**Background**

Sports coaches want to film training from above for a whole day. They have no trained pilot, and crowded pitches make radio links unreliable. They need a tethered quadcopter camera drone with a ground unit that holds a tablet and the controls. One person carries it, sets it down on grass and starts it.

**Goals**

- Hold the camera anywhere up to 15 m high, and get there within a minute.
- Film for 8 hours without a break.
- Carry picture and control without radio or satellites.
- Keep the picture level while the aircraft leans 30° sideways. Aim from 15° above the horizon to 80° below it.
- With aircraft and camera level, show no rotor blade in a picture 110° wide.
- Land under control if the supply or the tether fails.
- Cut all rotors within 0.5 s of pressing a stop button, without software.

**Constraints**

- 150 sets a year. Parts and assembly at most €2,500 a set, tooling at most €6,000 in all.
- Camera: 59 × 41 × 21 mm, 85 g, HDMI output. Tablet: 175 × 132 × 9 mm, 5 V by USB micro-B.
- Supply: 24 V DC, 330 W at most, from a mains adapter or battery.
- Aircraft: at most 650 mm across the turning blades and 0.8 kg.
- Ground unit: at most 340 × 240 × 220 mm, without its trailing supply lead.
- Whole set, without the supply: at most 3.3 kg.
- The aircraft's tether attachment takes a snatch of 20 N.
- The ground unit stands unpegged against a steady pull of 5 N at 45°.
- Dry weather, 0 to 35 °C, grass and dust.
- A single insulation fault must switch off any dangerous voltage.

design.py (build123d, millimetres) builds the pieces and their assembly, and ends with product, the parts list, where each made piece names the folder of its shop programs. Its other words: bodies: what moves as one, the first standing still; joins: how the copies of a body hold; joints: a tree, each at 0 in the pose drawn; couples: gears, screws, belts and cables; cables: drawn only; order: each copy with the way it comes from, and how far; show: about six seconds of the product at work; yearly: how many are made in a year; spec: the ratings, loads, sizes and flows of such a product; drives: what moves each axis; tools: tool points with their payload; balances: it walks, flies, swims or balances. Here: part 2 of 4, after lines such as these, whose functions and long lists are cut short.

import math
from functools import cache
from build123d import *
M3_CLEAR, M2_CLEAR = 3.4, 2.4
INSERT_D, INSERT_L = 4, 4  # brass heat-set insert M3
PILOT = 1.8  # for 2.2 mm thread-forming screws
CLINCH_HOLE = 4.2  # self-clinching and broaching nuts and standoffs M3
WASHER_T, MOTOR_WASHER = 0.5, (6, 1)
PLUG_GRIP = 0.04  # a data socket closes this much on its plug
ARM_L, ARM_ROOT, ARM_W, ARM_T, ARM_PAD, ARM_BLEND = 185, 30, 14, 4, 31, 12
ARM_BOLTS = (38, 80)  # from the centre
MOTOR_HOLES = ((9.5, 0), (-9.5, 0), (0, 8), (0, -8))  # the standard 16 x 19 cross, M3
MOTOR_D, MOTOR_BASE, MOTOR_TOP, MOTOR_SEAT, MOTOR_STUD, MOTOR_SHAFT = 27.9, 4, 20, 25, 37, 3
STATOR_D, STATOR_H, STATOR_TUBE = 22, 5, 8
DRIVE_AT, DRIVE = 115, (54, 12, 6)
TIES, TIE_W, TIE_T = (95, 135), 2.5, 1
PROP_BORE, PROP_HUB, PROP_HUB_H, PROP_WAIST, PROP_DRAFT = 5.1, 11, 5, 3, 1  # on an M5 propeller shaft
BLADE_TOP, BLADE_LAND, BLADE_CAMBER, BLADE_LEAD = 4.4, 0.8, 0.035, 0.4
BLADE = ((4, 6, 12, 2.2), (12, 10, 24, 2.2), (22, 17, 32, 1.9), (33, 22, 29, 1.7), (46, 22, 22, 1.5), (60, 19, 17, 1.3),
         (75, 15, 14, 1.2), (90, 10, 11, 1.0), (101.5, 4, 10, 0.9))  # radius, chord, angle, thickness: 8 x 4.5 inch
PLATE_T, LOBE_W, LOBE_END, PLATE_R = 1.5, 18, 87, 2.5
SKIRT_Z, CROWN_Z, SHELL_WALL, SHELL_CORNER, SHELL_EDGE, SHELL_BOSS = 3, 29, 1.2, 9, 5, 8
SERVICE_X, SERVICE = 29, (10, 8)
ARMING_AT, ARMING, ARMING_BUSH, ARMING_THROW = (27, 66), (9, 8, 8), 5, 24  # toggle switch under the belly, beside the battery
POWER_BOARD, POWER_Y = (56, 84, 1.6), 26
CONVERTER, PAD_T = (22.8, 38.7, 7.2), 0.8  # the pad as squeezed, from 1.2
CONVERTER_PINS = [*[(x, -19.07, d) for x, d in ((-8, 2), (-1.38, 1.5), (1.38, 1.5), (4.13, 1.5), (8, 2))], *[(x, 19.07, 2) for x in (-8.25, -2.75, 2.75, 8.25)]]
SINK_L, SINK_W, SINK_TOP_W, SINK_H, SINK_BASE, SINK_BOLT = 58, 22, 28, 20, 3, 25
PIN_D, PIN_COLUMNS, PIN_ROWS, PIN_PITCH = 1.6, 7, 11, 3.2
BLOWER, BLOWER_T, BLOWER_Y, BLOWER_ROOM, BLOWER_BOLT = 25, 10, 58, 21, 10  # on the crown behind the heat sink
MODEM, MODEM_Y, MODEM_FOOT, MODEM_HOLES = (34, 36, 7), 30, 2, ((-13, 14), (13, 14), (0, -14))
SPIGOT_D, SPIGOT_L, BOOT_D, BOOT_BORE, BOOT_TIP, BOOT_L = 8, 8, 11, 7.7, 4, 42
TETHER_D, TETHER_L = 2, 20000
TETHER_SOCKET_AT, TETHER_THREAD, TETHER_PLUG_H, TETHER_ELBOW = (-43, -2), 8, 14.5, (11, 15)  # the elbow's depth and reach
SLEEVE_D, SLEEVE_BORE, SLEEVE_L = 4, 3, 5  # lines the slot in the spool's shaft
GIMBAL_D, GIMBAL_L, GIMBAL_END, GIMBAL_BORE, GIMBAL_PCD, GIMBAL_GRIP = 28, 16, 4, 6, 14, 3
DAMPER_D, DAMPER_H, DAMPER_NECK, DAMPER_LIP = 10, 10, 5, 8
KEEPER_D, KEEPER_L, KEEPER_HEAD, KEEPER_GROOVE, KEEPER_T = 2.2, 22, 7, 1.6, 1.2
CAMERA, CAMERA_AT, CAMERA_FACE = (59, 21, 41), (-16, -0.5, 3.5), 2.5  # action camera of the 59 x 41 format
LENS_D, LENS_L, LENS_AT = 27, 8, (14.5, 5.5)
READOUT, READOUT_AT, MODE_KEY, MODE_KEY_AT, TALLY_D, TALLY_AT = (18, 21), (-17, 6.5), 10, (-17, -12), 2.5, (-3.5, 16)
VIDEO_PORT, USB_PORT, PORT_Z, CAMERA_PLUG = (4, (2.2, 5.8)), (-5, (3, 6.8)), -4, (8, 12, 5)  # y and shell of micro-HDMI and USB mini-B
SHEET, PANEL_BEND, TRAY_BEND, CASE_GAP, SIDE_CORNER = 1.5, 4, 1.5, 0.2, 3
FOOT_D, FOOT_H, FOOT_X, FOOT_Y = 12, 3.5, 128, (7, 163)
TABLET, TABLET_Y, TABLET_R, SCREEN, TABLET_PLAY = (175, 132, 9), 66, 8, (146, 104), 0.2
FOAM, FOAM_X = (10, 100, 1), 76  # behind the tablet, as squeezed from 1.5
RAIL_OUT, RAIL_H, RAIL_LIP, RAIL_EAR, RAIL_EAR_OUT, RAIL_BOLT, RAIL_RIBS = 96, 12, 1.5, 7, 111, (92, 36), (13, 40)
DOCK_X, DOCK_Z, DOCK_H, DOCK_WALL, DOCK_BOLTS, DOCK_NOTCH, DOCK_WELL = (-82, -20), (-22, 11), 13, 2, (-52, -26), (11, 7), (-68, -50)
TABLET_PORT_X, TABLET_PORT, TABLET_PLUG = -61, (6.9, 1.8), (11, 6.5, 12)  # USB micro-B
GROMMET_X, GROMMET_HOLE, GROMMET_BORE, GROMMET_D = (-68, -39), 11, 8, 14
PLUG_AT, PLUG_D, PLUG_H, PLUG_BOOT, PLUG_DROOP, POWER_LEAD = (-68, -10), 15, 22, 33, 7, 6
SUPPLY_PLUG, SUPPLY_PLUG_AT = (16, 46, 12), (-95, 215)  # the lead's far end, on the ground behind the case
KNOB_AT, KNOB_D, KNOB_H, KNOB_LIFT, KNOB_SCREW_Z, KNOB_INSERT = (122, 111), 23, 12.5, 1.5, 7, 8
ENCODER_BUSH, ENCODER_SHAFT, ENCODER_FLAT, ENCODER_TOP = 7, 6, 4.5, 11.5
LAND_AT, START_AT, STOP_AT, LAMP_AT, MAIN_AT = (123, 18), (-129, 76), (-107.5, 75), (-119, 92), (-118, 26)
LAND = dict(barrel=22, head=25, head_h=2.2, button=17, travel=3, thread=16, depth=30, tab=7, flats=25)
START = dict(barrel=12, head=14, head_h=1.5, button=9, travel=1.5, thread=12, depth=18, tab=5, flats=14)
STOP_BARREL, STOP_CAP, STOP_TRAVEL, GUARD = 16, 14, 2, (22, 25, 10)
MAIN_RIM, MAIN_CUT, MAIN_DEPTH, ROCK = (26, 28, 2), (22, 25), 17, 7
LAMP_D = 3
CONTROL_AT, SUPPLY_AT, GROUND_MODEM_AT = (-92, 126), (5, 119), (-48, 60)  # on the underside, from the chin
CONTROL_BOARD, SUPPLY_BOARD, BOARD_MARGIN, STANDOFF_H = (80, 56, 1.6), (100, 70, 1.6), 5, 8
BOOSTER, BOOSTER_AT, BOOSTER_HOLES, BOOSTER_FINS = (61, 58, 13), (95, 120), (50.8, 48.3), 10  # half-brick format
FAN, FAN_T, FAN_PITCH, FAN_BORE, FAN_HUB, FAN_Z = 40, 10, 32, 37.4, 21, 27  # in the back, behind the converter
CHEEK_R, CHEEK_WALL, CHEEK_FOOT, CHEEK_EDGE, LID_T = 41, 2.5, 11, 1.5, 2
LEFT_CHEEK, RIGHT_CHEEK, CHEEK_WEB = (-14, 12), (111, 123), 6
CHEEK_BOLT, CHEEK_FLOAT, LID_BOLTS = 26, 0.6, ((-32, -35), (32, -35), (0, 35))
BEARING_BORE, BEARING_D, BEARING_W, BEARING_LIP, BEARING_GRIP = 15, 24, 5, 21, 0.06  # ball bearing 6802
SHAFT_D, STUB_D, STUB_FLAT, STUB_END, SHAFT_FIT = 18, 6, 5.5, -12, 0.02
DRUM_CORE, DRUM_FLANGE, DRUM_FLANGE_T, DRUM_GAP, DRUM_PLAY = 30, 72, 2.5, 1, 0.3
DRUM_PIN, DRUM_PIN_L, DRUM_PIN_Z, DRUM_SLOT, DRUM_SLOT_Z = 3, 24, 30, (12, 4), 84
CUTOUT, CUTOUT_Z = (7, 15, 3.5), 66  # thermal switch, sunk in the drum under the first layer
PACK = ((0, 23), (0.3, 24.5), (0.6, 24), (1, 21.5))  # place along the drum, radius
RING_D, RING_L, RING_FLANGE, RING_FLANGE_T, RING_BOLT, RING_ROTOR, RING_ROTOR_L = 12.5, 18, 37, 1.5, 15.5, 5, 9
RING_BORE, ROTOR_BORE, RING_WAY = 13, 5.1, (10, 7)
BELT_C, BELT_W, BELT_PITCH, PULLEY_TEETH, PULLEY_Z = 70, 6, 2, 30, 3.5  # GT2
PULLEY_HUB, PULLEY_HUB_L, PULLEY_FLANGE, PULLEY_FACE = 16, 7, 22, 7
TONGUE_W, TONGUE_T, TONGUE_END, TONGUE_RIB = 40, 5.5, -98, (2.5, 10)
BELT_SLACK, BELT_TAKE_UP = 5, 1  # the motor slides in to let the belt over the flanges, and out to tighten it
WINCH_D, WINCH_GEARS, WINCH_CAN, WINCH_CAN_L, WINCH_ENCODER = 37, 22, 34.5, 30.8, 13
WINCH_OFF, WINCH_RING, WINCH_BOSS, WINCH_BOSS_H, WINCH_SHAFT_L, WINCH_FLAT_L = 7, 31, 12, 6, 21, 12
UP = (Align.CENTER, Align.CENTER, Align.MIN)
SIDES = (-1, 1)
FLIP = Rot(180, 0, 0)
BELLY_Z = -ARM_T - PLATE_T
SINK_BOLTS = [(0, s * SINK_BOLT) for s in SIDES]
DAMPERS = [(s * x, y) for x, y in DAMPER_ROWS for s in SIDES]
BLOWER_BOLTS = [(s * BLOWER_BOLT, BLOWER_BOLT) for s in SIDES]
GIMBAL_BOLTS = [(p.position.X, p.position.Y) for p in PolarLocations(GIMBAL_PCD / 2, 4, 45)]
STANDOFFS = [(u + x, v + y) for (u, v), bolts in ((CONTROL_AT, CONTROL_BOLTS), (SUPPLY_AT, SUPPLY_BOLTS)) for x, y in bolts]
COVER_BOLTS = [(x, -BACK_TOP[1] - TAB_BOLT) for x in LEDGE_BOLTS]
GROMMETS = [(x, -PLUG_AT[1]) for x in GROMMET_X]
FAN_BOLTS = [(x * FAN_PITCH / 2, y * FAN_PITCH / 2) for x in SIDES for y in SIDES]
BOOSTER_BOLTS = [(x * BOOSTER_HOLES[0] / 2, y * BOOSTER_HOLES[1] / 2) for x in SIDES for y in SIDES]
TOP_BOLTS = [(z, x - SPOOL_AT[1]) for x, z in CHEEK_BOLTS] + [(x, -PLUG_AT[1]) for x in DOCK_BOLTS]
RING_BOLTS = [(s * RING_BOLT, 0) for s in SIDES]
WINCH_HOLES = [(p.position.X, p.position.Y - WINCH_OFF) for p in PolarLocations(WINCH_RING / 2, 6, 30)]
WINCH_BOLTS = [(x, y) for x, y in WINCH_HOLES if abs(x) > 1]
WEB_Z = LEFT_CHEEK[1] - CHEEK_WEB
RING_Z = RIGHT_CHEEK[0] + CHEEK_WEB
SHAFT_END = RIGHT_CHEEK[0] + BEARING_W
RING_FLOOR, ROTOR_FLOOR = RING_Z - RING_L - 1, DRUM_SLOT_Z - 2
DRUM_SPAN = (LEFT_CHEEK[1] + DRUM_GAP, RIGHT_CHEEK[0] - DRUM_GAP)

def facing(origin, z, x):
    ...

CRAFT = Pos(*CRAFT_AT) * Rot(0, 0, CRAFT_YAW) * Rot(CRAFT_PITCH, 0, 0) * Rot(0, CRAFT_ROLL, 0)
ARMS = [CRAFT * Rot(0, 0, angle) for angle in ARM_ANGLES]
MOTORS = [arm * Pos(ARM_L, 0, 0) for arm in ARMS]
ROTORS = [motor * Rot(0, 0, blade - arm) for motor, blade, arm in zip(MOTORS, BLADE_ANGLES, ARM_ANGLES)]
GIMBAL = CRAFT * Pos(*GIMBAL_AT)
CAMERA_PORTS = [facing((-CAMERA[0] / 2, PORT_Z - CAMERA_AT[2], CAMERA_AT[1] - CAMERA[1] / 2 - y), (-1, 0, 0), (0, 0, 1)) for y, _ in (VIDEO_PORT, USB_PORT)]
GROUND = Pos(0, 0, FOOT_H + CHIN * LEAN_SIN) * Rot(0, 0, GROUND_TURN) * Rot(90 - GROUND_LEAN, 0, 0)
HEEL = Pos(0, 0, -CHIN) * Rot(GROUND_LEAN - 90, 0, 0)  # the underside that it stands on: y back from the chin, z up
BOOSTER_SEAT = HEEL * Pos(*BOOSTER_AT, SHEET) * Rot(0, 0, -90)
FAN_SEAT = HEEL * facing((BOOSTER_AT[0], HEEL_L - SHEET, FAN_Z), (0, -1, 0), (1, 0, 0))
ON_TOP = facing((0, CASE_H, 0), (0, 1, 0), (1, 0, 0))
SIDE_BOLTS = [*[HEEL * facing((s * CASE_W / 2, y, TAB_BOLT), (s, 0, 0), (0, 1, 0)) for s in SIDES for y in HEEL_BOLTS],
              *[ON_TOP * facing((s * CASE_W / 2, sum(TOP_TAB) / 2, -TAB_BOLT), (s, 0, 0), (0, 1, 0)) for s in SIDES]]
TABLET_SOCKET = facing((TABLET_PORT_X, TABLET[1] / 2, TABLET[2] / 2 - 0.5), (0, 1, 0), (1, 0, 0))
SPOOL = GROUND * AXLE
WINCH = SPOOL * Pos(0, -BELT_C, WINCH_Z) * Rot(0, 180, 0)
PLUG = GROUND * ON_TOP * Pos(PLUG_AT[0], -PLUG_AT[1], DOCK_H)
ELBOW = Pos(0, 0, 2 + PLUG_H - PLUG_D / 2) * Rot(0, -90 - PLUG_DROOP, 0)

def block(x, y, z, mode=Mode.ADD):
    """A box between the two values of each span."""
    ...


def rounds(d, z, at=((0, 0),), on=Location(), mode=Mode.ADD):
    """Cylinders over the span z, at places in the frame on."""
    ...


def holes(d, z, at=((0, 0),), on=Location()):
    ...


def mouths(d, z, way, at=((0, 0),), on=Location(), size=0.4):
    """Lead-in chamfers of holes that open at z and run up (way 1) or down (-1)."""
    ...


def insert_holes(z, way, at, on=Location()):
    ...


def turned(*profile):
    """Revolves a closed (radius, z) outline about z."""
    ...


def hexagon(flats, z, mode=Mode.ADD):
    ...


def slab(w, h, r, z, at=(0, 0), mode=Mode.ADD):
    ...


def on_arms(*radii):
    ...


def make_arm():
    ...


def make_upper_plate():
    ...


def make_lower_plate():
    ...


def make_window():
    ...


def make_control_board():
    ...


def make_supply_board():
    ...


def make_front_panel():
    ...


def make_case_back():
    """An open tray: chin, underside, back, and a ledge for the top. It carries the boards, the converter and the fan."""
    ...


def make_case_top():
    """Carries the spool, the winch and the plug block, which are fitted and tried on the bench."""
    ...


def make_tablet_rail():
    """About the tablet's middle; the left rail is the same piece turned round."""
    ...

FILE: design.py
def make_plug_block():
    """Stands on the case's top. It carries the power socket, and guards the tablet's plug, which goes in from above through a well."""
    x, y, inner = DOCK_X, (-DOCK_Z[1], -DOCK_Z[0]), DOCK_H - DOCK_WALL
    bolts = [(at, -PLUG_AT[1]) for at in DOCK_BOLTS]
    with BuildPart() as dock:
        block(x, y, (0, DOCK_H))
        fillet(dock.edges().filter_by(lambda e: e.center().Z > 1), 2)
        block((x[0] + DOCK_WALL, x[1] - DOCK_WALL), (y[0] + DOCK_WALL, y[1] - DOCK_WALL), (0, inner), Mode.SUBTRACT)
        block(x, (y[0], SHEET + 1), (0, 0.5), Mode.SUBTRACT)  # the front panel slides in under it
        rounds(9, (0, inner), bolts)
        insert_holes(0, 1, bolts)
        holes(12.3, (inner, DOCK_H), [(PLUG_AT[0], -PLUG_AT[1])])
        block(DOCK_WELL, (y[0] + DOCK_WALL, 0), (inner, DOCK_H), Mode.SUBTRACT)
        with BuildSketch(Plane.XZ.offset(DOCK_Z[1])):  # finger notch in front of the plug
            with Locations((TABLET_PORT_X, DOCK_H)):
                RectangleRounded(DOCK_NOTCH[0], 2 * DOCK_NOTCH[1], 4)
        extrude(amount=-DOCK_WALL, mode=Mode.SUBTRACT)
    return dock.part


def make_knob():
    top, flat = ENCODER_TOP - KNOB_LIFT, ENCODER_FLAT - ENCODER_SHAFT / 2
    with BuildPart() as knob:
        rounds(KNOB_D, (0, KNOB_H))
        chamfer(knob.edges().group_by(Axis.Z)[-1], 1)
        holes(2.4, (0, KNOB_H), [(p.position.X, p.position.Y) for p in PolarLocations(KNOB_D / 2 + 0.7, 10, 0)])  # grip flutes
        holes(KNOB_D - 6, (KNOB_H - 0.5, KNOB_H))
        holes(14, (0, 3))  # over the encoder's nut
        with BuildSketch():
            Circle(ENCODER_SHAFT / 2 + 0.15)
            with Locations((0, flat + 0.15)):
                Rectangle(ENCODER_SHAFT + 1, ENCODER_SHAFT, align=(Align.CENTER, Align.MIN), mode=Mode.SUBTRACT)
        extrude(amount=top, mode=Mode.SUBTRACT)
        for d, start in ((3.2, 0), (INSERT_D, KNOB_INSERT - INSERT_L), (INSERT_D + 0.6, KNOB_INSERT)):  # for the set screw
            holes(d, (start, KNOB_D / 2), on=Pos(0, 0, KNOB_SCREW_Z) * Rot(-90, 0, 0))
    return knob.part


# ================================================================ spool
def arch(r, foot, z, mode=Mode.ADD):
    """A cheek's outline: round on top, with straight flanks down to y = foot."""
    with BuildSketch(Plane.XY.offset(z[0])) as outline:
        Circle(r)
        Rectangle(2 * r, 2 * r, align=(Align.CENTER, Align.MAX))
        with Locations((0, foot)):
            Rectangle(2 * r, 2 * r, align=(Align.CENTER, Align.MAX), mode=Mode.SUBTRACT)
    extrude(outline.sketch, z[1] - z[0], mode=mode)


def cheek(inner, outer, way_w):
    """A hollow cheek from its face at the drum (inner) to its lid (outer)."""
    way = 1 if outer > inner else -1
    web = inner + way * CHEEK_WEB
    with BuildPart() as part:
        arch(CHEEK_R, -CHEEK_R, (inner, outer))
        fillet(part.edges().filter_by_position(Axis.Z, inner - 0.1, inner + 0.1).filter_by(lambda e: e.center().Y > 1 - CHEEK_R), CHEEK_EDGE)
        arch(CHEEK_R - CHEEK_WALL, CHEEK_FOOT - CHEEK_R, (web, outer), Mode.SUBTRACT)
        block((-way_w / 2, way_w / 2), (-CHEEK_R, 0), (web, outer), Mode.SUBTRACT)
        rounds(8, (web, outer), LID_BOLTS[-1:])
        holes(PILOT, (outer, outer - way * 6), LID_BOLTS)
        holes(BEARING_D - BEARING_GRIP, (inner, inner + way * BEARING_W))
        holes(BEARING_LIP, (inner, web))
        mouths(BEARING_D, inner, way)
        insert_holes(0, 1, [(s * CHEEK_BOLT, -(inner + outer) / 2) for s in SIDES], facing((0, -CHEEK_R, 0), (0, 1, 0), (1, 0, 0)))
    return part.part


def make_left_cheek():
    with BuildPart() as part:
        add(cheek(LEFT_CHEEK[1], LEFT_CHEEK[0], TONGUE_W))
        with BuildSketch(Plane.XY.offset(WEB_Z)) as tongue:  # reaches into the case and carries the motor
            with Locations((0, -CHEEK_R)):
                Rectangle(TONGUE_W, -CHEEK_R - TONGUE_END, align=(Align.CENTER, Align.MAX))
            fillet(tongue.vertices().group_by(Axis.Y)[0], 8)
            for d, places in ((WINCH_BOSS + 0.4, [(0, 0)]), (M3_CLEAR, WINCH_BOLTS)):
                with Locations(*[(x, y - BELT_C + (BELT_SLACK - BELT_TAKE_UP) / 2) for x, y in places]):
                    SlotOverall(d + BELT_SLACK + BELT_TAKE_UP, d, rotation=90, mode=Mode.SUBTRACT)
        extrude(amount=TONGUE_T)
        for s in SIDES:  # ribs against the belt's pull
            block((s * (TONGUE_W / 2 - TONGUE_RIB[0]), s * TONGUE_W / 2), (TONGUE_END + 8, CHEEK_FOOT - CHEEK_R), (WEB_Z - TONGUE_RIB[1], WEB_Z))
    return part.part


def make_right_cheek():
    w, deep = RING_WAY
    with BuildPart() as part:
        add(cheek(*RIGHT_CHEEK, w - 3))
        block((-w / 2, w / 2), (-CHEEK_R - 3, -CHEEK_R), (RIGHT_CHEEK[1] - deep, RIGHT_CHEEK[1]))  # lines the opening in the case
        block((1.5 - w / 2, w / 2 - 1.5), (-CHEEK_R - 3, -CHEEK_R), (RING_Z + 0.3, RIGHT_CHEEK[1] - 1.2), Mode.SUBTRACT)
        holes(PILOT, (RIGHT_CHEEK[0], RING_Z), RING_BOLTS)
    return part.part


def make_cheek_lid():
    with BuildPart() as lid:
        arch(CHEEK_R, -CHEEK_R, (0, LID_T))
        fillet(lid.edges().group_by(Axis.Z)[-1].filter_by(lambda e: e.center().Y > 1 - CHEEK_R), 1.2)
        with BuildSketch():  # a lip that locates it in the cheek
            Circle(CHEEK_R - CHEEK_WALL - 0.3)
            Circle(CHEEK_R - CHEEK_WALL - 1.8, mode=Mode.SUBTRACT)
            Rectangle(2 * CHEEK_R, 2 * CHEEK_R, align=(Align.CENTER, Align.MAX), mode=Mode.SUBTRACT)
            Rectangle(10, 2 * CHEEK_R, mode=Mode.SUBTRACT)
        extrude(amount=-1.5)
        holes(2.5, (0, LID_T), LID_BOLTS)
    return lid.part


def make_spool_shaft():
    stub, seat, body = (STUB_D - SHAFT_FIT) / 2, (BEARING_BORE - SHAFT_FIT) / 2, SHAFT_D / 2
    left, right, step = LEFT_CHEEK[1], RIGHT_CHEEK[0], WEB_Z
    with BuildPart() as shaft:
        turned((0, STUB_END), (stub - 0.5, STUB_END), (stub, STUB_END + 0.5), (stub, step), (seat - 0.5, step), (seat, step + 0.5), (seat, left),
               (body - 0.5, left), (body, left + 0.5), (body, right - 0.5), (body - 0.5, right), (seat, right), (seat, SHAFT_END - 0.3), (seat - 0.3, SHAFT_END), (0, SHAFT_END))
        holes(RING_BORE, (RING_FLOOR, SHAFT_END))
        holes(ROTOR_BORE, (ROTOR_FLOOR, SHAFT_END))
        block((-body, body), (STUB_FLAT - STUB_D / 2, body), (STUB_END, PULLEY_Z), Mode.SUBTRACT)
        holes(DRUM_PIN, (-body, body), on=Pos(0, 0, DRUM_PIN_Z) * Rot(90, 0, 0))
        with BuildSketch(Plane.XZ):
            with Locations((0, DRUM_SLOT_Z)):
                SlotOverall(*DRUM_SLOT, rotation=90)
        extrude(amount=-body, mode=Mode.SUBTRACT)
    return shaft.part


def make_drum():
    a, b = DRUM_SPAN
    with BuildPart() as drum:
        rounds(DRUM_CORE, (a, b))
        rounds(DRUM_FLANGE, (a, a + DRUM_FLANGE_T))
        rounds(DRUM_FLANGE, (b - DRUM_FLANGE_T, b))
        fillet(drum.edges().filter_by(GeomType.CIRCLE).group_by(SortBy.RADIUS)[-1], 0.6)
        holes(SHAFT_D + DRUM_PLAY, (a, b))
        mouths(SHAFT_D + DRUM_PLAY, a, 1)
        mouths(SHAFT_D + DRUM_PLAY, b, -1)
        holes(DRUM_PIN, (-DRUM_CORE, DRUM_CORE), on=Pos(0, 0, DRUM_PIN_Z) * Rot(90, 0, 0))
        with BuildSketch(Plane.XZ):  # the tether's conductors pass here; its core is tied round the drum under three dead turns
            with Locations((0, DRUM_SLOT_Z)):
                SlotOverall(*DRUM_SLOT, rotation=90)
        extrude(amount=-DRUM_CORE, mode=Mode.SUBTRACT)
        bed, half = DRUM_CORE / 2 - CUTOUT[2] - 0.5, CUTOUT[1] / 2 + 0.3  # the thermal switch's pocket, and a groove for its leads
        block((-CUTOUT[0] / 2 - 0.3, CUTOUT[0] / 2 + 0.3), (bed, DRUM_CORE), (CUTOUT_Z - half, CUTOUT_Z + half), Mode.SUBTRACT)
        block((-DRUM_SLOT[1] / 2, DRUM_SLOT[1] / 2), (bed, DRUM_CORE / 2), (CUTOUT_Z, DRUM_SLOT_Z), Mode.SUBTRACT)
    return drum.part


# ================================================================ bought: fasteners
def screw(d, length, head, key):
    """head: the (radius, z) outline above the bearing face; key: the socket across flats, or 0 for a cross recess."""
    top = head[-1][1]
    with BuildPart() as part:
        turned((0, -length), (0.38 * d, -length), (d / 2, 0.12 * d - length), (d / 2, 0), *head, (0, top))
        if key:
            hexagon(key, (0.4 * top, top), Mode.SUBTRACT)
        else:
            for x, y in ((1.1, 0.25), (0.25, 1.1)):
                block((-x, x), (-y, y), (0.5 * top, top), Mode.SUBTRACT)
    return part.part


@cache
def make_button_screw(length):
    return screw(3, length, ((2.85, 0), (2.85, 0.25), (2.6, 0.66), (2, 1.2), (1.25, 1.65)), 2)


@cache
def make_cap_screw(length):
    return screw(2, length, ((1.9, 0), (1.9, 1.8), (1.75, 2)), 1.5)


@cache
def make_tapping_screw(length):
    return screw(2.2, length, ((2.1, 0), (2.1, 1.06), (1.4, 1.83)), 0)


def make_set_screw():
    with BuildPart() as part:
        turned((0, -8), (1.15, -8), (1.5, -7.64), (1.5, 0), (0, 0))
        hexagon(1.5, (-1.5, 0), Mode.SUBTRACT)
    return part.part


@cache
def make_nut(d, flats, high, collar=0):
    with BuildPart() as nut:
        hexagon(flats, (0, high))
        if collar:
            rounds(0.94 * flats, (high, high + collar))
        holes(d, (0, high + collar))
    return nut.part


@cache
def make_sleeve(outer, bore, z0, z1):
    with BuildPart() as sleeve:
        rounds(outer, (z0, z1))
        if bore:
            holes(bore, (z0, z1))
    return sleeve.part


@cache
def make_standoff(length):
    with BuildPart() as standoff:
        rounds(6.49, (0, length))
        chamfer(standoff.edges().filter_by(GeomType.CIRCLE), 0.44)
        with BuildSketch():
            RegularPolygon(2.75, 6, major_radius=False, rotation=30)
        extrude(amount=length, mode=Mode.INTERSECT)
        holes(3, (0, length))
    return standoff.part


def make_spring_pin(d, length, taper):
    with BuildPart() as pin:
        rounds(d, (-length, 0))
        chamfer(pin.edges().filter_by(GeomType.CIRCLE), taper, 0.1 * d)
        holes(0.6 * d, (-length, 0))
        block((-0.06 * d, 0.06 * d), (-d, 0), (-length, 0), Mode.SUBTRACT)
    return pin.part


def make_clinch_nut(body=6.3, shank=0.9):
    with BuildPart() as nut:
        turned((1.5, -shank), (CLINCH_HOLE / 2, -shank), (CLINCH_HOLE / 2, 0), (body / 2, 0), (body / 2, 1.5), (1.5, 1.5))
    return nut.part


def make_cable_tie():
    high = ARM_T + DRIVE[2]
    with BuildPart() as tie:
        with BuildSketch(Plane.YZ):
            with Locations((0, -high / 2)):
                RectangleRounded(ARM_W + 2 * TIE_T, high + 2 * TIE_T, TIE_T + 0.2)
                Rectangle(ARM_W, high, mode=Mode.SUBTRACT)
        extrude(amount=TIE_W / 2, both=True)
        block((-2.35, 2.35), (ARM_W / 2 - 5, ARM_W / 2), (0, 3.6))
    return tie.part


# ================================================================ bought: aircraft
def make_motor_base():
    with BuildPart() as base:
        rounds(MOTOR_D, (0, MOTOR_BASE))
        holes(5, (0, MOTOR_BASE), [(p.position.X, p.position.Y) for p in PolarLocations(MOTOR_D / 2 - 3.5, 4, 45)])
        rounds(STATOR_TUBE, (0, MOTOR_TOP - 3.5))  # holds the two ball bearings
        holes(3, (0, MOTOR_BASE), MOTOR_HOLES)
        holes(MOTOR_SHAFT + 0.1, (0, MOTOR_TOP))
        holes(6, (0, 1.5))
    return base.part


def make_motor_windings():
    low = MOTOR_BASE + 4
    with BuildPart() as stator:
        rounds(STATOR_D, (low, low + STATOR_H))
        rounds(STATOR_D - 2, (low - 1.8, low + STATOR_H + 1.8))
        holes(STATOR_TUBE, (0, MOTOR_TOP))
        with PolarLocations(STATOR_D * 0.43, 12):  # twelve slots
            Box(STATOR_D * 0.3, 0.8, 2 * MOTOR_TOP, mode=Mode.SUBTRACT)
    return stator.part


def make_motor_bell():
    r, low, gap = MOTOR_D / 2, MOTOR_BASE + 0.5, STATOR_D / 2 + 0.3
    with BuildPart() as bell:
        turned((gap, low), (r, low), (r, MOTOR_TOP - 3), (r - 3, MOTOR_TOP), (MOTOR_SHAFT / 2, MOTOR_TOP), (MOTOR_SHAFT / 2, MOTOR_TOP - 3), (gap, MOTOR_TOP - 3))
        holes(4.6, (MOTOR_TOP - 3, MOTOR_TOP), [(p.position.X, p.position.Y) for p in PolarLocations(8.2, 6, 30)])
    return bell.part


def make_motor_shaft():
    r = MOTOR_SHAFT / 2
    with BuildPart() as shaft:
        turned((0, 0.4), (2.5, 0.4), (2.5, 1.3), (r, 1.3), (r, MOTOR_TOP), (5.3, MOTOR_TOP), (4.5, MOTOR_SEAT), (2.5, MOTOR_SEAT),
               (2.5, MOTOR_STUD - 0.5), (2, MOTOR_STUD), (0, MOTOR_STUD))
    return shaft.part


def blade_stations():
    """For each station: radius, leading edge (y, z), trailing edge (y, z), and the rise of the upper and lower faces."""
    for r, chord, angle, thick in BLADE:
        across, drop = chord * math.cos(math.radians(angle)), chord * math.sin(math.radians(angle))
        lead, trail = (BLADE_LEAD * across, BLADE_TOP - BLADE_LAND / 2), ((BLADE_LEAD - 1) * across, BLADE_TOP - BLADE_LAND / 2 - drop)
        yield r, lead, trail, BLADE_CAMBER * chord + thick / 2, BLADE_CAMBER * chord - thick / 2


@cache
def make_left_propeller():
    """Turns anticlockwise, seen from above."""
    lean = PROP_HUB_H * math.tan(math.radians(PROP_DRAFT))
    with BuildPart() as blade:
        for r, (y0, z0), (y1, z1), upper, lower in blade_stations():
            with BuildSketch(Plane.YZ.offset(r)):
                with BuildLine():
                    ThreePointArc((y0, z0 + BLADE_LAND / 2), ((y0 + y1) / 2, (z0 + z1) / 2 + upper), (y1, z1 + BLADE_LAND / 2))
                    Line((y1, z1 + BLADE_LAND / 2), (y1, z1 - BLADE_LAND / 2))
                    ThreePointArc((y1, z1 - BLADE_LAND / 2), ((y0 + y1) / 2, (z0 + z1) / 2 + lower), (y0, z0 - BLADE_LAND / 2))
                    Line((y0, z0 - BLADE_LAND / 2), (y0, z0 + BLADE_LAND / 2))
                make_face()
        loft()
    with BuildPart() as propeller:
        turned((PROP_BORE / 2, 0), (PROP_HUB / 2 - lean, 0), (PROP_HUB / 2, PROP_WAIST), (PROP_HUB / 2 - lean, PROP_HUB_H), (PROP_BORE / 2, PROP_HUB_H))
        with PolarLocations(0, 2):
            add(blade.part)
    return propeller.part


def make_right_propeller():
    """Turns clockwise."""
    with BuildPart() as propeller:
        add(make_left_propeller())
        mirror(about=Plane.XZ, mode=Mode.REPLACE)
    return propeller.part


def rounded_box(size, r):
    with BuildPart() as part:
        Box(*size, align=UP)
        fillet(part.edges(), r)
    return part.part


def make_strip(size):
    with BuildPart() as strip:
        Box(*size, align=UP)
    return strip.part


def make_converter():
    with BuildPart() as converter:
        slab(CONVERTER[0], CONVERTER[1], 0.5, (0, CONVERTER[2]))
        for x, y, d in CONVERTER_PINS:
            block((x - d / 2 + 0.3, x + d / 2 - 0.3), (y - 0.2, y + 0.2), (-POWER_BOARD[2] - 1, 0))
    return converter.part


def make_heat_sink():
    """Staggered pins, splayed toward the top."""
    foot, high = (SINK_W - PIN_D) / 2 - 0.5, SINK_H - SINK_BASE
    spread = (SINK_TOP_W - PIN_D) / 2 / foot
    with BuildPart() as sink:
        slab(SINK_W, SINK_L, 2, (0, SINK_BASE))
        for k in range(2 * PIN_COLUMNS - 1):
            x = foot * (k / (PIN_COLUMNS - 1) - 1)
            with BuildSketch(Plane.XY.offset(SINK_BASE)):
                with Locations(*[(x, (row - (PIN_ROWS - 1) / 2) * PIN_PITCH) for row in range(k % 2, PIN_ROWS, 2)]):
                    Circle(PIN_D / 2)
            lean = Vector(x * (spread - 1), 0, high)
            extrude(amount=lean.length, dir=lean)
        holes(3, (0, SINK_BASE), SINK_BOLTS)
    return sink.part


def make_blower_frame():
    """Draws from above and blows toward -y."""
    with BuildPart() as frame:
        slab(BLOWER, BLOWER, 2, (0, BLOWER_T))
        holes(BLOWER_ROOM, (1, BLOWER_T - 1))
        block((-BLOWER_ROOM / 2, BLOWER_ROOM / 2), (-BLOWER, 0), (1, BLOWER_T - 1), Mode.SUBTRACT)
        holes(BLOWER_ROOM - 5, (1, BLOWER_T))
        holes(2.4, (0, BLOWER_T), BLOWER_BOLTS)
    return frame.part


def make_blower_rotor():
    with BuildPart() as rotor:
        rounds(BLOWER_ROOM - 2, (1.3, 2))
        rounds(BLOWER_ROOM / 2, (2, BLOWER_T - 2))
        with Locations(*[place * Pos(0, 0, 2) for place in PolarLocations(BLOWER_ROOM / 2 - 2.6, 15)]):
            Box(3, 0.6, BLOWER_T - 3.5, align=UP)
    return rotor.part


def make_arming_switch():
    """The plate's upper face is z = 0."""
    with BuildPart() as body:
        slab(ARMING[0], ARMING[1], 0.5, (0, ARMING[2]))
        rounds(ARMING_BUSH, (-5.5, 0))
        holes(ARMING_BUSH - 1, (-5.5, -1.9))
        rounds(0.8, (0, ARMING[2] + 3), [(x, y) for x in (-2, 2) for y in (-2.5, 0, 2.5)])
    return body.part


def make_arming_lever():
    with BuildPart() as lever:
        turned((0, 0), (0.8, 0), (1, -6.5), (0.6, -7), (0, -7))
        Sphere((ARMING_BUSH - 1.1) / 2)
    return lever.part


def make_tether_socket():
    """The plate's underside is z = 0."""
    r = TETHER_THREAD / 2
    with BuildPart() as socket:
        turned((0, -6.5), (r, -6.5), (r, -1.5), (r + 1.5, -1.5), (r + 1.5, 0), (r, 0), (r, 7), (0, 7))
        rounds(1, (0, 10), [(p.position.X, p.position.Y) for p in PolarLocations(2, 3)])
    return socket.part


def make_tether_plug():
    with BuildPart() as plug:
        rounds(TETHER_THREAD + 2.5, (-TETHER_PLUG_H, -1.5))
        fillet(plug.edges().group_by(Axis.Z)[0], 2)
        rounds(5, (0, TETHER_ELBOW[1]), on=Pos(0, 0, -TETHER_ELBOW[0]) * Rot(90, 0, 0))
        holes(TETHER_THREAD, (-7, -1.5))
    return plug.part


def plug_shell(size, mode=Mode.ADD, on=Location()):
    """The metal shell of a small data plug, or its socket, whose springs grip it, from the mating face z = 0 down."""
    grip = PLUG_GRIP if mode == Mode.SUBTRACT else 0
    with BuildSketch(Plane(on)) as shell:
        RectangleRounded(size[0] - grip, size[1] - grip, 0.6)
    extrude(shell.sketch, -5.5, mode=mode)


def make_data_plug(head, shell):
    with BuildPart() as plug:
        slab(head[0], head[1], 1.5, (0, head[2]))
        chamfer(plug.edges().group_by(Axis.Z)[-1], 0.6)
        plug_shell(shell)
    return plug.part


def make_thermal_pad():
    with BuildPart() as pad:
        slab(CONVERTER[0] - 1, CONVERTER[1] - 1, 1, (0, PAD_T))
    return pad.part


def make_modem():
    with BuildPart() as modem:
        slab(MODEM[0], MODEM[1], 2, (MODEM_FOOT, MODEM_FOOT + 1))
        slab(20, 20, 1, (MODEM_FOOT + 1, MODEM[2]))  # shield over encoder and modem
        for s in SIDES:
            block((s * 12, s * 16.5), (-9, 5), (MODEM_FOOT + 1, MODEM[2] - 1))  # keyed sockets
        rounds(4.5, (0, MODEM_FOOT + 1.5), MODEM_HOLES)
        holes(2, (0, MODEM_FOOT + 1.5), MODEM_HOLES)
    return modem.part


def make_service_socket():
    with BuildPart() as socket:
        block((-SERVICE[0] / 2, SERVICE[0] / 2), (0, SERVICE[1]), (-ARM_T, 0))
        block((-3.5, 3.5), (0, 5), (0.5 - ARM_T, -0.5), Mode.SUBTRACT)  # USB mini-B mouth
        block((-2.5, 2.5), (0.5, 5), (-2.4, -1.4))
    return socket.part


def make_damper():
    neck, lip, r = DAMPER_NECK / 2, DAMPER_LIP / 2, DAMPER_D / 2
    half = ((r, 1.5), (r - 0.5, 3.3), (r - 1.2, DAMPER_H / 2), (neck, DAMPER_H / 2), (neck, DAMPER_H / 2 + PLATE_T),
            (lip, DAMPER_H / 2 + PLATE_T), (lip - 1, DAMPER_H / 2 + PLATE_T + 1.3), (1.3, DAMPER_H / 2 + PLATE_T + 1.3), (1.3, 3.5), (r - 1.5, 1.5))
    with BuildPart() as damper:
        turned(*half, *[(x, -z) for x, z in reversed(half)])
    return damper.part


def make_keeper_pin():
    """Hangs loose in a damper, and holds the gimbal if that pulls out."""
    r, waist, groove = KEEPER_D / 2, KEEPER_GROOVE / 2, 1.5 - KEEPER_L
    with BuildPart() as pin:
        turned((0, 0.8), (KEEPER_HEAD / 2, 0.8), (KEEPER_HEAD / 2, 0), (r, 0), (r, groove + KEEPER_T), (waist, groove + KEEPER_T), (waist, groove), (r, groove), (0.5, -KEEPER_L), (0, -KEEPER_L))
    return pin.part


def make_boot():
    bore = TETHER_D / 2 + 0.1
    with BuildPart() as boot:
        turned((BOOT_BORE / 2, 0), (BOOT_D / 2, 0), (BOOT_D / 2, SPIGOT_L + 4), (BOOT_TIP / 2, BOOT_L), (bore, BOOT_L), (bore, SPIGOT_L), (BOOT_BORE / 2, SPIGOT_L))
    return boot.part


def make_gimbal_stator():
    with BuildPart() as stator:
        rounds(GIMBAL_D, (0, GIMBAL_END))
        rounds(22, (0, GIMBAL_L - GIMBAL_END - 0.3))
        holes(GIMBAL_BORE + 2.1, (0, GIMBAL_L))
        holes(2, (0, GIMBAL_END), GIMBAL_BOLTS)
    return stator.part


def make_gimbal_rotor():
    r, web, bore = GIMBAL_D / 2, GIMBAL_L - GIMBAL_END, GIMBAL_BORE / 2
    with BuildPart() as rotor:
        turned((bore, 0.5), (bore + 1, 0.5), (bore + 1, web), (11.3, web), (11.3, GIMBAL_END + 0.5), (r, GIMBAL_END + 0.5), (r, GIMBAL_L - 0.6), (r - 0.6, GIMBAL_L), (bore, GIMBAL_L))
        holes(2, (web, GIMBAL_L), GIMBAL_BOLTS)
    return rotor.part


def make_camera_body():
    """The camera's pieces look along +z, with its front at z = 0."""
    with BuildPart() as body:
        slab(CAMERA[0], CAMERA[2], 2, (-CAMERA[1], -CAMERA_FACE))
        for place, (_, shell) in zip(CAMERA_PORTS, (VIDEO_PORT, USB_PORT)):
            plug_shell(shell, Mode.SUBTRACT, place)
    return body.part


def make_camera_face():
    with BuildPart() as face:
        slab(CAMERA[0], CAMERA[2], 2, (-CAMERA_FACE, 0))
        slab(*READOUT, 1, (-1, 0), READOUT_AT, Mode.SUBTRACT)
        holes(MODE_KEY + 1.2, (-0.6, 0), [MODE_KEY_AT])
        holes(TALLY_D, (-0.6, 0), [TALLY_AT])  # the recording lamp
        rounds(MODE_KEY, (-0.6, 0.4), [MODE_KEY_AT])
    return face.part


def make_camera_readout():
    with BuildPart() as readout:
        slab(*READOUT, 1, (-1, -0.1), READOUT_AT)
    return readout.part


def make_camera_lens():
    with BuildPart() as lens:
        rounds(LENS_D, (0, LENS_L))
        slab(LENS_D / 2, LENS_D / 2, 4, (0, 3), (LENS_D / 4 - 0.2, LENS_D / 4 - 0.2))
        chamfer(lens.edges().group_by(Axis.Z)[-1], 1)
        holes(LENS_D - 7, (LENS_L - 2.5, LENS_L))
        with Locations((0, 0, LENS_L - 11)):
            Sphere(10.8, arc_size1=50, align=None)
    return lens.part


# ================================================================ bought: ground unit
def make_tablet():
    with BuildPart() as tablet:
        slab(TABLET[0], TABLET[1], TABLET_R, (0, TABLET[2]))
        fillet(tablet.edges().group_by(Axis.Z)[0], 2)
        slab(*SCREEN, 0.5, (TABLET[2] - 1, TABLET[2]), mode=Mode.SUBTRACT)
        slab(3, 5, 0.5, (TABLET[2] - 0.3, TABLET[2]), (0, 7 - TABLET[1] / 2), Mode.SUBTRACT)  # home key
        plug_shell(TABLET_PORT, Mode.SUBTRACT, TABLET_SOCKET)
    return tablet.part


def make_screen():
    with BuildPart() as screen:
        slab(*SCREEN, 0.5, (TABLET[2] - 1, TABLET[2]))
    return screen.part


def solder_tags(z, length, pitch):
    for s in SIDES:
        block((s * pitch / 2 - 0.25, s * pitch / 2 + 0.25), (-1.3, 1.3), (z - length, z))


def make_switch_body(barrel, head, head_h, button, travel, thread, depth, tab, **_):
    with BuildPart() as body:
        turned((0, -depth), (barrel / 2 - 1, -depth), (barrel / 2 - 1, -thread), (barrel / 2, -thread), (barrel / 2, 0), (head / 2, 0),
               (head / 2, head_h - 0.8), (head / 2 - 0.8, head_h), (0, head_h))
        holes(button + 0.2, (head_h - 2.6 - travel, head_h))
        solder_tags(-depth, tab, barrel / 2)
    return body.part


def make_switch_button(button, head_h, **_):
    with BuildPart() as cap:
        rounds(button, (head_h - 2.5, head_h + 0.3))
        fillet(cap.edges().group_by(Axis.Z)[-1], 0.25)
    return cap.part


def make_switch_nut(barrel, flats, **_):
    with BuildPart() as nut:
        hexagon(flats, (-5, -2))
        holes(barrel + 0.08, (-5, -2))
    return nut.part


def make_stop_body():
    with BuildPart() as body:
        slab(GUARD[0], GUARD[1], 2, (0, GUARD[2]))
        slab(GUARD[0] - 3, GUARD[1] - 4, 1, (6, GUARD[2]), mode=Mode.SUBTRACT)  # the guard stands round the cap
        slab(STOP_CAP + 0.2, STOP_CAP + 0.2, 1, (4.9 - STOP_TRAVEL, 6), mode=Mode.SUBTRACT)
        rounds(STOP_BARREL, (-12, 0))
        rounds(STOP_BARREL - 2, (-22, 0))
        for y in (-3, 3):  # one contact opens, one closes
            with Locations((0, y)):
                solder_tags(-22, 6, 8)
    return body.part


def make_stop_cap():
    with BuildPart() as cap:
        slab(STOP_CAP, STOP_CAP, 1, (5, GUARD[2] - 1))
        fillet(cap.edges().group_by(Axis.Z)[-1], 0.8)
    return cap.part


def make_main_switch():
    w, h = MAIN_CUT
    with BuildPart() as housing:
        slab(MAIN_RIM[0], MAIN_RIM[1], 1, (0, MAIN_RIM[2]))
        block((-w / 2, w / 2), (-h / 2, h / 2), (-MAIN_DEPTH, 0))
        block((1 - w / 2, w / 2 - 1), (1.5 - h / 2, h / 2 - 1.5), (-5, MAIN_RIM[2]), Mode.SUBTRACT)
        with BuildSketch(Plane.YZ):  # snap barbs
            for s in SIDES:
                Polygon((s * h / 2, -SHEET), (s * (h / 2 + 0.6), -SHEET), (s * h / 2, -SHEET - 5), align=None)
        extrude(amount=3, both=True)
        solder_tags(-MAIN_DEPTH, 9, 11)
    return housing.part


def make_main_rocker():
    w, h = MAIN_CUT[0] / 2 - 1.1, MAIN_CUT[1] / 2 - 2.1
    with BuildPart() as rocker:
        block((-w, w), (-h, h), (-2, MAIN_RIM[2] + 0.8))
        fillet(rocker.edges().filter_by(Axis.X), 1)
    return rocker.part


def make_encoder_body():
    with BuildPart() as body:
        slab(12, 13, 1, (-SHEET - 6.5, -SHEET))
        rounds(ENCODER_BUSH, (-SHEET, 5 - SHEET))
        holes(ENCODER_SHAFT + 0.06, (-SHEET - 2, 5))
        solder_tags(-SHEET - 6.5, 4, 5)
    return body.part


def make_encoder_shaft():
    with BuildPart() as shaft:
        rounds(ENCODER_SHAFT, (-SHEET - 1.9, ENCODER_TOP))
        block((-3, 3), (ENCODER_FLAT - ENCODER_SHAFT / 2, 3), (ENCODER_TOP - 7.5, ENCODER_TOP), Mode.SUBTRACT)
    return shaft.part


def make_lamp():
    with BuildPart() as lamp:
        rounds(LAMP_D, (0, 5.1))
        fillet(lamp.edges().group_by(Axis.Z)[-1], 1.4)
        rounds(3.8, (0, 1))
        rounds(0.5, (-4, 0), [(-1.25, 0), (1.25, 0)])
    return lamp.part


def make_power_socket():
    with BuildPart() as socket:
        turned((0, -7), (6, -7), (6, 0), (7.5, 0), (7.5, 2), (6, 2), (6, 8), (0, 8))
        rounds(1.5, (-10, 0), [(-1.8, 0), (1.8, 0)])
    return socket.part


def make_power_plug():
    with BuildPart() as plug:
        rounds(PLUG_D, (2, 2 + PLUG_H))
        fillet(plug.edges().group_by(Axis.Z)[-1], 5)
        rounds(PLUG_D - 3, (0, PLUG_BOOT), on=ELBOW)
        for k in range(4):  # ribs of the strain relief
            rounds(PLUG_D - 0.6 - k * 0.4, (PLUG_BOOT - 20 + 6 * k, PLUG_BOOT - 17 + 6 * k), on=ELBOW)
        holes(12, (2, 9))
    return plug.part


def make_supply_plug():
    w, length, high = SUPPLY_PLUG
    with BuildPart() as plug:
        slab(w, length - 16, 3, (0, high), (0, -8))  # the fuse's holder
        slab(w - 0.5, 16, 1, (0, 8), (0, length / 2 - 8.5))
        holes(4.5, (0, 8), [(-3.6, 4), (3.6, 4)], Pos(0, length / 2, 0) * Rot(90, 0, 0))
    return plug.part


def make_grommet():
    bore, neck, lip = GROMMET_BORE / 2, GROMMET_HOLE / 2, GROMMET_D / 2
    with BuildPart() as grommet:
        turned((bore, 1.2), (lip - 0.6, 1.2), (lip, 0), (neck, 0), (neck, -SHEET), (lip, -SHEET), (lip - 0.6, -SHEET - 1.2), (bore, -SHEET - 1.2))
    return grommet.part

def make_foot():
    with BuildPart() as foot:
        turned((0, -FOOT_H), (0.42 * FOOT_D, -FOOT_H), (FOOT_D / 2, 0), (0, 0))
    return foot.part


def make_booster():
    with BuildPart() as booster:
        slab(BOOSTER[0], BOOSTER[1], 2, (0, BOOSTER[2]))
        with Locations((0, 0, BOOSTER[2])):
            with GridLocations(0, 6, 1, 8):
                Box(BOOSTER[0] - 6, 1.5, BOOSTER_FINS, align=UP)
        block((BOOSTER[0] / 2, BOOSTER[0] / 2 + 7), (-20, 20), (2, 11))  # screw terminals
        holes(3, (0, 7), BOOSTER_BOLTS)
    return booster.part


def make_fan_frame():
    with BuildPart() as frame:
        slab(FAN, FAN, 3.4, (0, FAN_T))
        holes(FAN_BORE, (0, FAN_T))
        rounds(FAN_HUB, (0, 2))
        with PolarLocations((FAN_HUB + FAN_BORE) / 4, 3, 270):
            Box((FAN_BORE - FAN_HUB) / 2 + 1.5, 3.8, 2, align=UP)
        holes(3.5, (0, FAN_T), FAN_BOLTS)
    return frame.part


def make_fan_rotor():
    with BuildPart() as rotor:
        rounds(FAN_HUB, (2.4, FAN_T - 0.5))
        with Locations(*[place * Pos(0, 0, 6) * Rot(38, 0, 0) for place in PolarLocations(13.3, 7)]):
            Box(8.6, 9, 0.8)
    return rotor.part


def make_winch_motor():
    end, at = -WINCH_GEARS - WINCH_CAN_L, [(0, -WINCH_OFF)]
    with BuildPart() as motor:
        rounds(WINCH_D, (-WINCH_GEARS, 0), at)
        rounds(WINCH_CAN, (end, -WINCH_GEARS), at)
        holes(3, (-3, 0), WINCH_HOLES)
        rounds(WINCH_BOSS, (0, WINCH_BOSS_H))
        holes(STUB_D + 0.06, (-WINCH_BOSS_H, WINCH_BOSS_H))
        rounds(14, (end - WINCH_ENCODER, end), at)  # encoder magnet
        rounds(WINCH_CAN - 2, (end - 4.1, end - 2.5), at)  # its board and plug
        block((-7.5, 7.5), (-WINCH_OFF - 14, -WINCH_OFF - 8), (end - 9.5, end - 2.5))
    return motor.part


def make_winch_shaft():
    with BuildPart() as shaft:
        rounds(STUB_D, (0.1 - WINCH_BOSS_H, WINCH_SHAFT_L))
        chamfer(shaft.edges().group_by(Axis.Z)[-1], 0.5)
        block((-3, 3), (STUB_FLAT - STUB_D / 2, 3), (WINCH_SHAFT_L - WINCH_FLAT_L, WINCH_SHAFT_L), Mode.SUBTRACT)
    return shaft.part


PITCH_R = PULLEY_TEETH * BELT_PITCH / (2 * math.pi)
LAND_R = PITCH_R - 0.254  # GT2 pitch line over the tooth tips


def make_pulley():
    teeth = PULLEY_HUB_L + 1
    with BuildPart() as pulley:
        rounds(2 * LAND_R, (teeth, teeth + PULLEY_FACE))
        with Locations(*[place * Pos(0, 0, teeth) for place in PolarLocations(LAND_R, PULLEY_TEETH)]):
            Box(1.5, 1.25, PULLEY_FACE, align=UP, mode=Mode.SUBTRACT)
        rounds(PULLEY_HUB, (0, PULLEY_HUB_L))
        rounds(PULLEY_FLANGE, (PULLEY_HUB_L, teeth))
        rounds(PULLEY_FLANGE, (teeth + PULLEY_FACE, teeth + PULLEY_FACE + 1))
        holes(STUB_D, (0, teeth + PULLEY_FACE + 1))
        holes(3, (0, PULLEY_HUB / 2), on=Pos(0, 0, PULLEY_HUB_L / 2) * Rot(-90, 0, 0))
    return pulley.part


def make_pulley_screw():
    with BuildPart() as part:
        turned((0, -5), (1.15, -5), (1.5, -4.64), (1.5, 0), (0, 0))
        hexagon(1.5, (-1.5, 0), Mode.SUBTRACT)
    return part.part


def make_belt():
    straight = [Pos(s * LAND_R, -k * BELT_PITCH) for s in SIDES for k in range(1, BELT_C // BELT_PITCH)]
    wrapped = [Pos(0, y) * place for y, start in ((0, 0), (-BELT_C, 180)) for place in PolarLocations(LAND_R, PULLEY_TEETH // 2 + 1, start, 180, endpoint=True)]
    with BuildPart() as belt:
        with BuildSketch():
            with Locations((0, -BELT_C / 2)):
                SlotCenterToCenter(BELT_C, 2 * LAND_R + 1.3, rotation=90)
                SlotCenterToCenter(BELT_C, 2 * LAND_R, rotation=90, mode=Mode.SUBTRACT)
            with Locations(*straight, *wrapped):
                Rectangle(1.2, 1.0)
        extrude(amount=BELT_W / 2, both=True)
    return belt.part


def make_ring_stator():
    with BuildPart() as stator:
        rounds(RING_D, (-RING_L, 0))
        slab(RING_FLANGE, RING_D + 2, 6, (0, RING_FLANGE_T))
        holes(RING_ROTOR + 0.1, (-RING_L, -6))
        holes(2.5, (0, RING_FLANGE_T), [(s * RING_BOLT, 0) for s in SIDES])
    return stator.part


def make_tether_pack():
    a, b = DRUM_SPAN[0] + DRUM_FLANGE_T, DRUM_SPAN[1] - DRUM_FLANGE_T
    turns = round((b - a) / TETHER_D)

    def radius(k):
        (u0, r0), (u1, r1) = next(pair for pair in zip(PACK, PACK[1:]) if k / turns <= pair[1][0])
        return r0 + (r1 - r0) * (k / turns - u0) / (u1 - u0)

    with BuildPart() as pack:
        with BuildSketch(Plane.XZ):
            with BuildLine():
                for k in range(turns):
                    z = a + k * TETHER_D
                    ThreePointArc((radius(k) - 0.8, z), (radius(k + 0.5), z + TETHER_D / 2), (radius(k + 1) - 0.8, z + TETHER_D))
                Polyline((radius(turns) - 0.8, b), (DRUM_CORE / 2, b), (DRUM_CORE / 2, a), (radius(0) - 0.8, a))
            make_face()
        revolve(axis=Axis.Z)
    return pack.part


# ================================================================ assembly
def at(frame, places, z=0, turn=Location()):
    return [frame * Pos(x, y, z) * turn for x, y in places]


def on_face(place, z=0):
    return GROUND * Pos(*place, z)


EYE = GIMBAL * Pos(CAMERA_AT[0], CAMERA_AT[1] - CAMERA[1] / 2, CAMERA_AT[2]) * Rot(90, 0, 0)
KNOBS = [on_face((s * KNOB_AT[0], KNOB_AT[1])) * Rot(0, 0, 180) for s in SIDES]
RAILS = [on_face((0, TABLET_Y)) * Rot(0, 0, angle) for angle in (180, 0)]
RAIL_BOLTS = [(x * RAIL_BOLT[0], TABLET_Y + y * RAIL_BOLT[1]) for x in SIDES for y in SIDES]
FLOOR = GROUND * HEEL
CASE_SIDES = [GROUND * bolt for bolt in SIDE_BOLTS]
COVER = at(GROUND * ON_TOP, COVER_BOLTS)
LIDS = [SPOOL * Pos(0, 0, LEFT_CHEEK[0]) * Rot(0, 180, 0), SPOOL * Pos(0, 0, RIGHT_CHEEK[1])]
BEARINGS = [SPOOL * Pos(0, 0, z) for z in (LEFT_CHEEK[1] - BEARING_W, RIGHT_CHEEK[0])]
PULLEYS = [SPOOL * Pos(0, y, PULLEY_Z) * Rot(0, 180, turn) for y, turn in ((0, 0), (-BELT_C, 180))]  # the set screws face away from each other
MODEMS = [CRAFT * Pos(0, MODEM_Y, PLATE_T), FLOOR * Pos(*GROUND_MODEM_AT, SHEET)]
BOOST, CASE_FAN = GROUND * BOOSTER_SEAT, GROUND * FAN_SEAT
SUPPLY_END = FLOOR * Pos(*SUPPLY_PLUG_AT, -FOOT_H) * Rot(0, 0, -90)
TABLET_LEAD = on_face((0, TABLET_Y), FOAM[2]) * TABLET_SOCKET
SINK_FAN = CRAFT * Pos(0, BLOWER_Y, CROWN_Z)
ARMING_SEAT = CRAFT * Pos(*ARMING_AT, -ARM_T)
ARMING_PIVOT = ARMING_SEAT * Pos(0, 0, -4)
TETHER_SOCKET = CRAFT * Pos(*TETHER_SOCKET_AT, BELLY_Z)
KEEPERS = at(CRAFT, DAMPERS[:2] + DAMPERS[-2:], BELLY_Z + PLATE_T + 1.3)

if __name__ == "__main__":
    arm, base, windings, bell, shaft = make_arm(), make_motor_base(), make_motor_windings(), make_motor_bell(), make_motor_shaft()
    left, right, tie, damper, window = make_left_propeller(), make_right_propeller(), make_cable_tie(), make_damper(), make_window()
    drive, modem, clinch, insert = rounded_box(DRIVE, 1.5), make_modem(), make_clinch_nut(), make_sleeve(INSERT_D, 3, -INSERT_L, 0)
    gimbal_stator, gimbal_rotor, rail, lid, knob = make_gimbal_stator(), make_gimbal_rotor(), make_tablet_rail(), make_cheek_lid(), make_knob()
    encoder, encoder_shaft, set_screw, pulley, pulley_screw, foot = make_encoder_body(), make_encoder_shaft(), make_set_screw(), make_pulley(), make_pulley_screw(), make_foot()
    assembly = Compound(children=[
        GROUND * make_case_back(),  # Case back-1
        GROUND * make_front_panel(),  # Front panel-1
        GROUND * make_case_top(),  # Case top-1
        *[p * Pos(0, 0, -2 * SHEET) * FLIP * clinch for p in CASE_SIDES + COVER],  # Case nut
        *[p * make_button_screw(6) for p in CASE_SIDES + COVER],  # Case screw
        *[p * foot for p in at(FLOOR, [(s * FOOT_X, y) for s in SIDES for y in FOOT_Y])],  # Foot
        *[p * make_sleeve(CLINCH_HOLE, 3, 0, STANDOFF_H) for p in at(FLOOR, STANDOFFS)],  # Clinch standoff
        FLOOR * Pos(*CONTROL_AT, STANDOFF_H) * make_control_board(),  # Control board-1
        FLOOR * Pos(*SUPPLY_AT, STANDOFF_H) * make_supply_board(),  # Supply board-1
        *[p * make_button_screw(6) for p in at(FLOOR, STANDOFFS, STANDOFF_H + CONTROL_BOARD[2])],  # Board screw
        BOOST * make_booster(),  # Step-up converter-1
        *[p * make_button_screw(6) for p in at(BOOST, BOOSTER_BOLTS, -SHEET, FLIP)],  # Converter screw
        CASE_FAN * make_fan_frame(),  # Fan frame-1
        CASE_FAN * make_fan_rotor(),  # Fan rotor-1
        *[p * make_button_screw(16) for p in at(CASE_FAN, FAN_BOLTS, -SHEET, FLIP)],  # Fan screw
        *[p * make_nut(3, 5.5, 2.4, 1.6) for p in at(CASE_FAN, FAN_BOLTS, FAN_T)],  # Fan nut
        *[p * make_strip(FOAM) for p in at(GROUND, [(s * FOAM_X, TABLET_Y) for s in SIDES])],  # Foam strip
        on_face((0, TABLET_Y), FOAM[2]) * make_tablet(),  # Tablet-1
        on_face((0, TABLET_Y), FOAM[2]) * make_screen(),  # Tablet screen-1
        *[p * rail for p in RAILS],  # Tablet rail
        *[p * insert for p in at(GROUND, RAIL_BOLTS, 0, FLIP)],  # Rail insert
        *[p * make_button_screw(6) for p in at(GROUND, RAIL_BOLTS, -SHEET, FLIP)],  # Rail screw
        *[p * encoder for p in KNOBS],  # Encoder
        *[p * encoder_shaft for p in KNOBS],  # Encoder shaft
        *[p * make_nut(ENCODER_BUSH, 10, 2) for p in KNOBS],  # Encoder nut
        *[p * Pos(0, 0, KNOB_LIFT) * knob for p in KNOBS],  # Knob
        *[p * Pos(0, KNOB_INSERT, KNOB_LIFT + KNOB_SCREW_Z) * Rot(-90, 0, 0) * insert for p in KNOBS],  # Knob insert
        *[p * Pos(0, ENCODER_FLAT - ENCODER_SHAFT / 2 + 8, KNOB_LIFT + KNOB_SCREW_Z) * Rot(-90, 0, 0) * set_screw for p in KNOBS],  # Knob screw
        on_face(LAND_AT) * make_switch_body(**LAND),  # Land switch-1
        on_face(LAND_AT) * make_switch_button(**LAND),  # Land button-1
        on_face(LAND_AT, 2 - SHEET) * make_switch_nut(**LAND),  # Land switch nut-1
        on_face(START_AT) * make_switch_body(**START),  # Start switch-1
        on_face(START_AT) * make_switch_button(**START),  # Start button-1
        on_face(START_AT, 2 - SHEET) * Rot(0, 0, 30) * make_switch_nut(**START),  # Start switch nut-1
        on_face(STOP_AT) * make_stop_body(),  # Stop switch-1
        on_face(STOP_AT) * make_stop_cap(),  # Stop button-1
        on_face(STOP_AT, -SHEET - 3) * Rot(0, 0, 30) * make_nut(STOP_BARREL, 19, 3),  # Stop switch nut-1
        on_face(MAIN_AT) * make_main_switch(),  # Main switch-1
        on_face(MAIN_AT) * make_main_rocker(),  # Main rocker-1
        on_face(LAMP_AT, -SHEET - 1) * make_lamp(),  # Status lamp-1
        GROUND * ON_TOP * make_plug_block(),  # Plug block-1
        PLUG * make_power_socket(),  # Power socket-1
        PLUG * Pos(0, 0, -DOCK_WALL - 2.5) * make_nut(12, 15, 2.5),  # Power socket nut-1
        PLUG * make_power_plug(),  # Power plug-1
        SUPPLY_END * make_supply_plug(),  # Supply plug-1
        TABLET_LEAD * make_data_plug(TABLET_PLUG, TABLET_PORT),  # Tablet plug-1
        *[p * make_grommet() for p in at(GROUND * ON_TOP, GROMMETS)],  # Grommet
        *[p * insert for p in at(GROUND * ON_TOP, TOP_BOLTS, 0, FLIP)],  # Top insert
        *[p * make_button_screw(6) for p in at(GROUND * ON_TOP, TOP_BOLTS, -SHEET, FLIP)],  # Top screw
        SPOOL * make_left_cheek(),  # Left cheek-1
        SPOOL * make_right_cheek(),  # Right cheek-1
        *[p * lid for p in LIDS],  # Cheek lid
        *[p * make_tapping_screw(6.5) for place in LIDS for p in at(place, LID_BOLTS, LID_T)],  # Lid screw
        *[p * make_sleeve(BEARING_D, 18.4, 0, BEARING_W) for p in BEARINGS],  # Bearing outer ring
        *[p * make_sleeve(17.9, BEARING_BORE, 0, BEARING_W) for p in BEARINGS],  # Bearing inner ring
        SPOOL * make_spool_shaft(),  # Spool shaft-1
        SPOOL * make_drum(),  # Drum-1
        SPOOL * Pos(0, 0, DRUM_PIN_Z) * Rot(90, 0, 0) * Pos(0, 0, DRUM_PIN_L / 2) * make_spring_pin(DRUM_PIN, DRUM_PIN_L, 0.6),  # Drum pin-1
        SPOOL * make_tether_pack(),  # Wound tether-1
        SPOOL * Pos(0, DRUM_CORE / 2 - CUTOUT[2] - 0.5, CUTOUT_Z) * Rot(-90, 0, 0) * rounded_box(CUTOUT, 0.5),  # Drum thermal switch-1
        SPOOL * Pos(0, 5.5, DRUM_SLOT_Z) * Rot(-90, 0, 0) * make_sleeve(SLEEVE_D, SLEEVE_BORE, 0, SLEEVE_L),  # Lead sleeve-1
        SPOOL * Pos(0, 0, RING_Z) * make_ring_stator(),  # Slip ring stator-1
        SPOOL * Pos(0, 0, RING_Z) * make_sleeve(RING_ROTOR, 0, -RING_L - RING_ROTOR_L, -6.1),  # Slip ring rotor-1
        *[p * make_tapping_screw(6.5) for p in at(SPOOL, RING_BOLTS, RING_Z + RING_FLANGE_T)],  # Slip ring screw
        WINCH * make_winch_motor(),  # Winch motor-1
        WINCH * Rot(0, 0, 180) * make_winch_shaft(),  # Winch shaft-1
        *[p * make_button_screw(8) for p in at(WINCH, WINCH_BOLTS, TONGUE_T)],  # Winch screw
        *[p * pulley for p in PULLEYS],  # Pulley
        *[p * Pos(0, STUB_FLAT - STUB_D / 2 + 5, PULLEY_HUB_L / 2) * Rot(-90, 0, 0) * pulley_screw for p in PULLEYS],  # Pulley screw
        SPOOL * Pos(0, 0, PULLEY_Z - PULLEY_HUB_L - 1 - PULLEY_FACE / 2) * make_belt(),  # Belt-1
        *[p * modem for p in MODEMS],  # Video modem
        *[p * make_cap_screw(4) for place in MODEMS for p in at(place, MODEM_HOLES, -PLATE_T, FLIP)],  # Modem screw
        CRAFT * Pos(0, 0, BELLY_Z) * make_lower_plate(),  # Lower plate-1
        CRAFT * make_upper_plate(),  # Upper plate-1
        *[p * Pos(0, 0, -ARM_T) * arm for p in ARMS],  # Arm
        *[p * make_button_screw(12) for p in at(CRAFT, on_arms(*ARM_BOLTS), PLATE_T)],  # Arm bolt
        *[p * Pos(r, 0, BELLY_Z) * FLIP * make_nut(3, 5.5, 2.4, 1.6) for p in ARMS for r in ARM_BOLTS],  # Arm nut
        *[p * base for p in MOTORS],  # Motor base
        *[p * windings for p in MOTORS],  # Motor windings
        *[p * bell for p in ROTORS],  # Motor bell
        *[p * shaft for p in ROTORS],  # Motor shaft
        *[p * make_sleeve(MOTOR_WASHER[0], 3.2, 0, MOTOR_WASHER[1]) for place in MOTORS for p in at(place, MOTOR_HOLES, -ARM_T, FLIP)],  # Motor washer
        *[p * make_button_screw(8) for place in MOTORS for p in at(place, MOTOR_HOLES, -ARM_T - MOTOR_WASHER[1], FLIP)],  # Motor screw
        *[p * Pos(0, 0, MOTOR_SEAT) * left for p in ROTORS[0::2]],  # Left propeller
        *[p * Pos(0, 0, MOTOR_SEAT) * right for p in ROTORS[1::2]],  # Right propeller
        *[p * Pos(0, 0, MOTOR_SEAT + PROP_HUB_H) * make_nut(5, 8, 4.7, 1.5) for p in ROTORS],  # Propeller nut
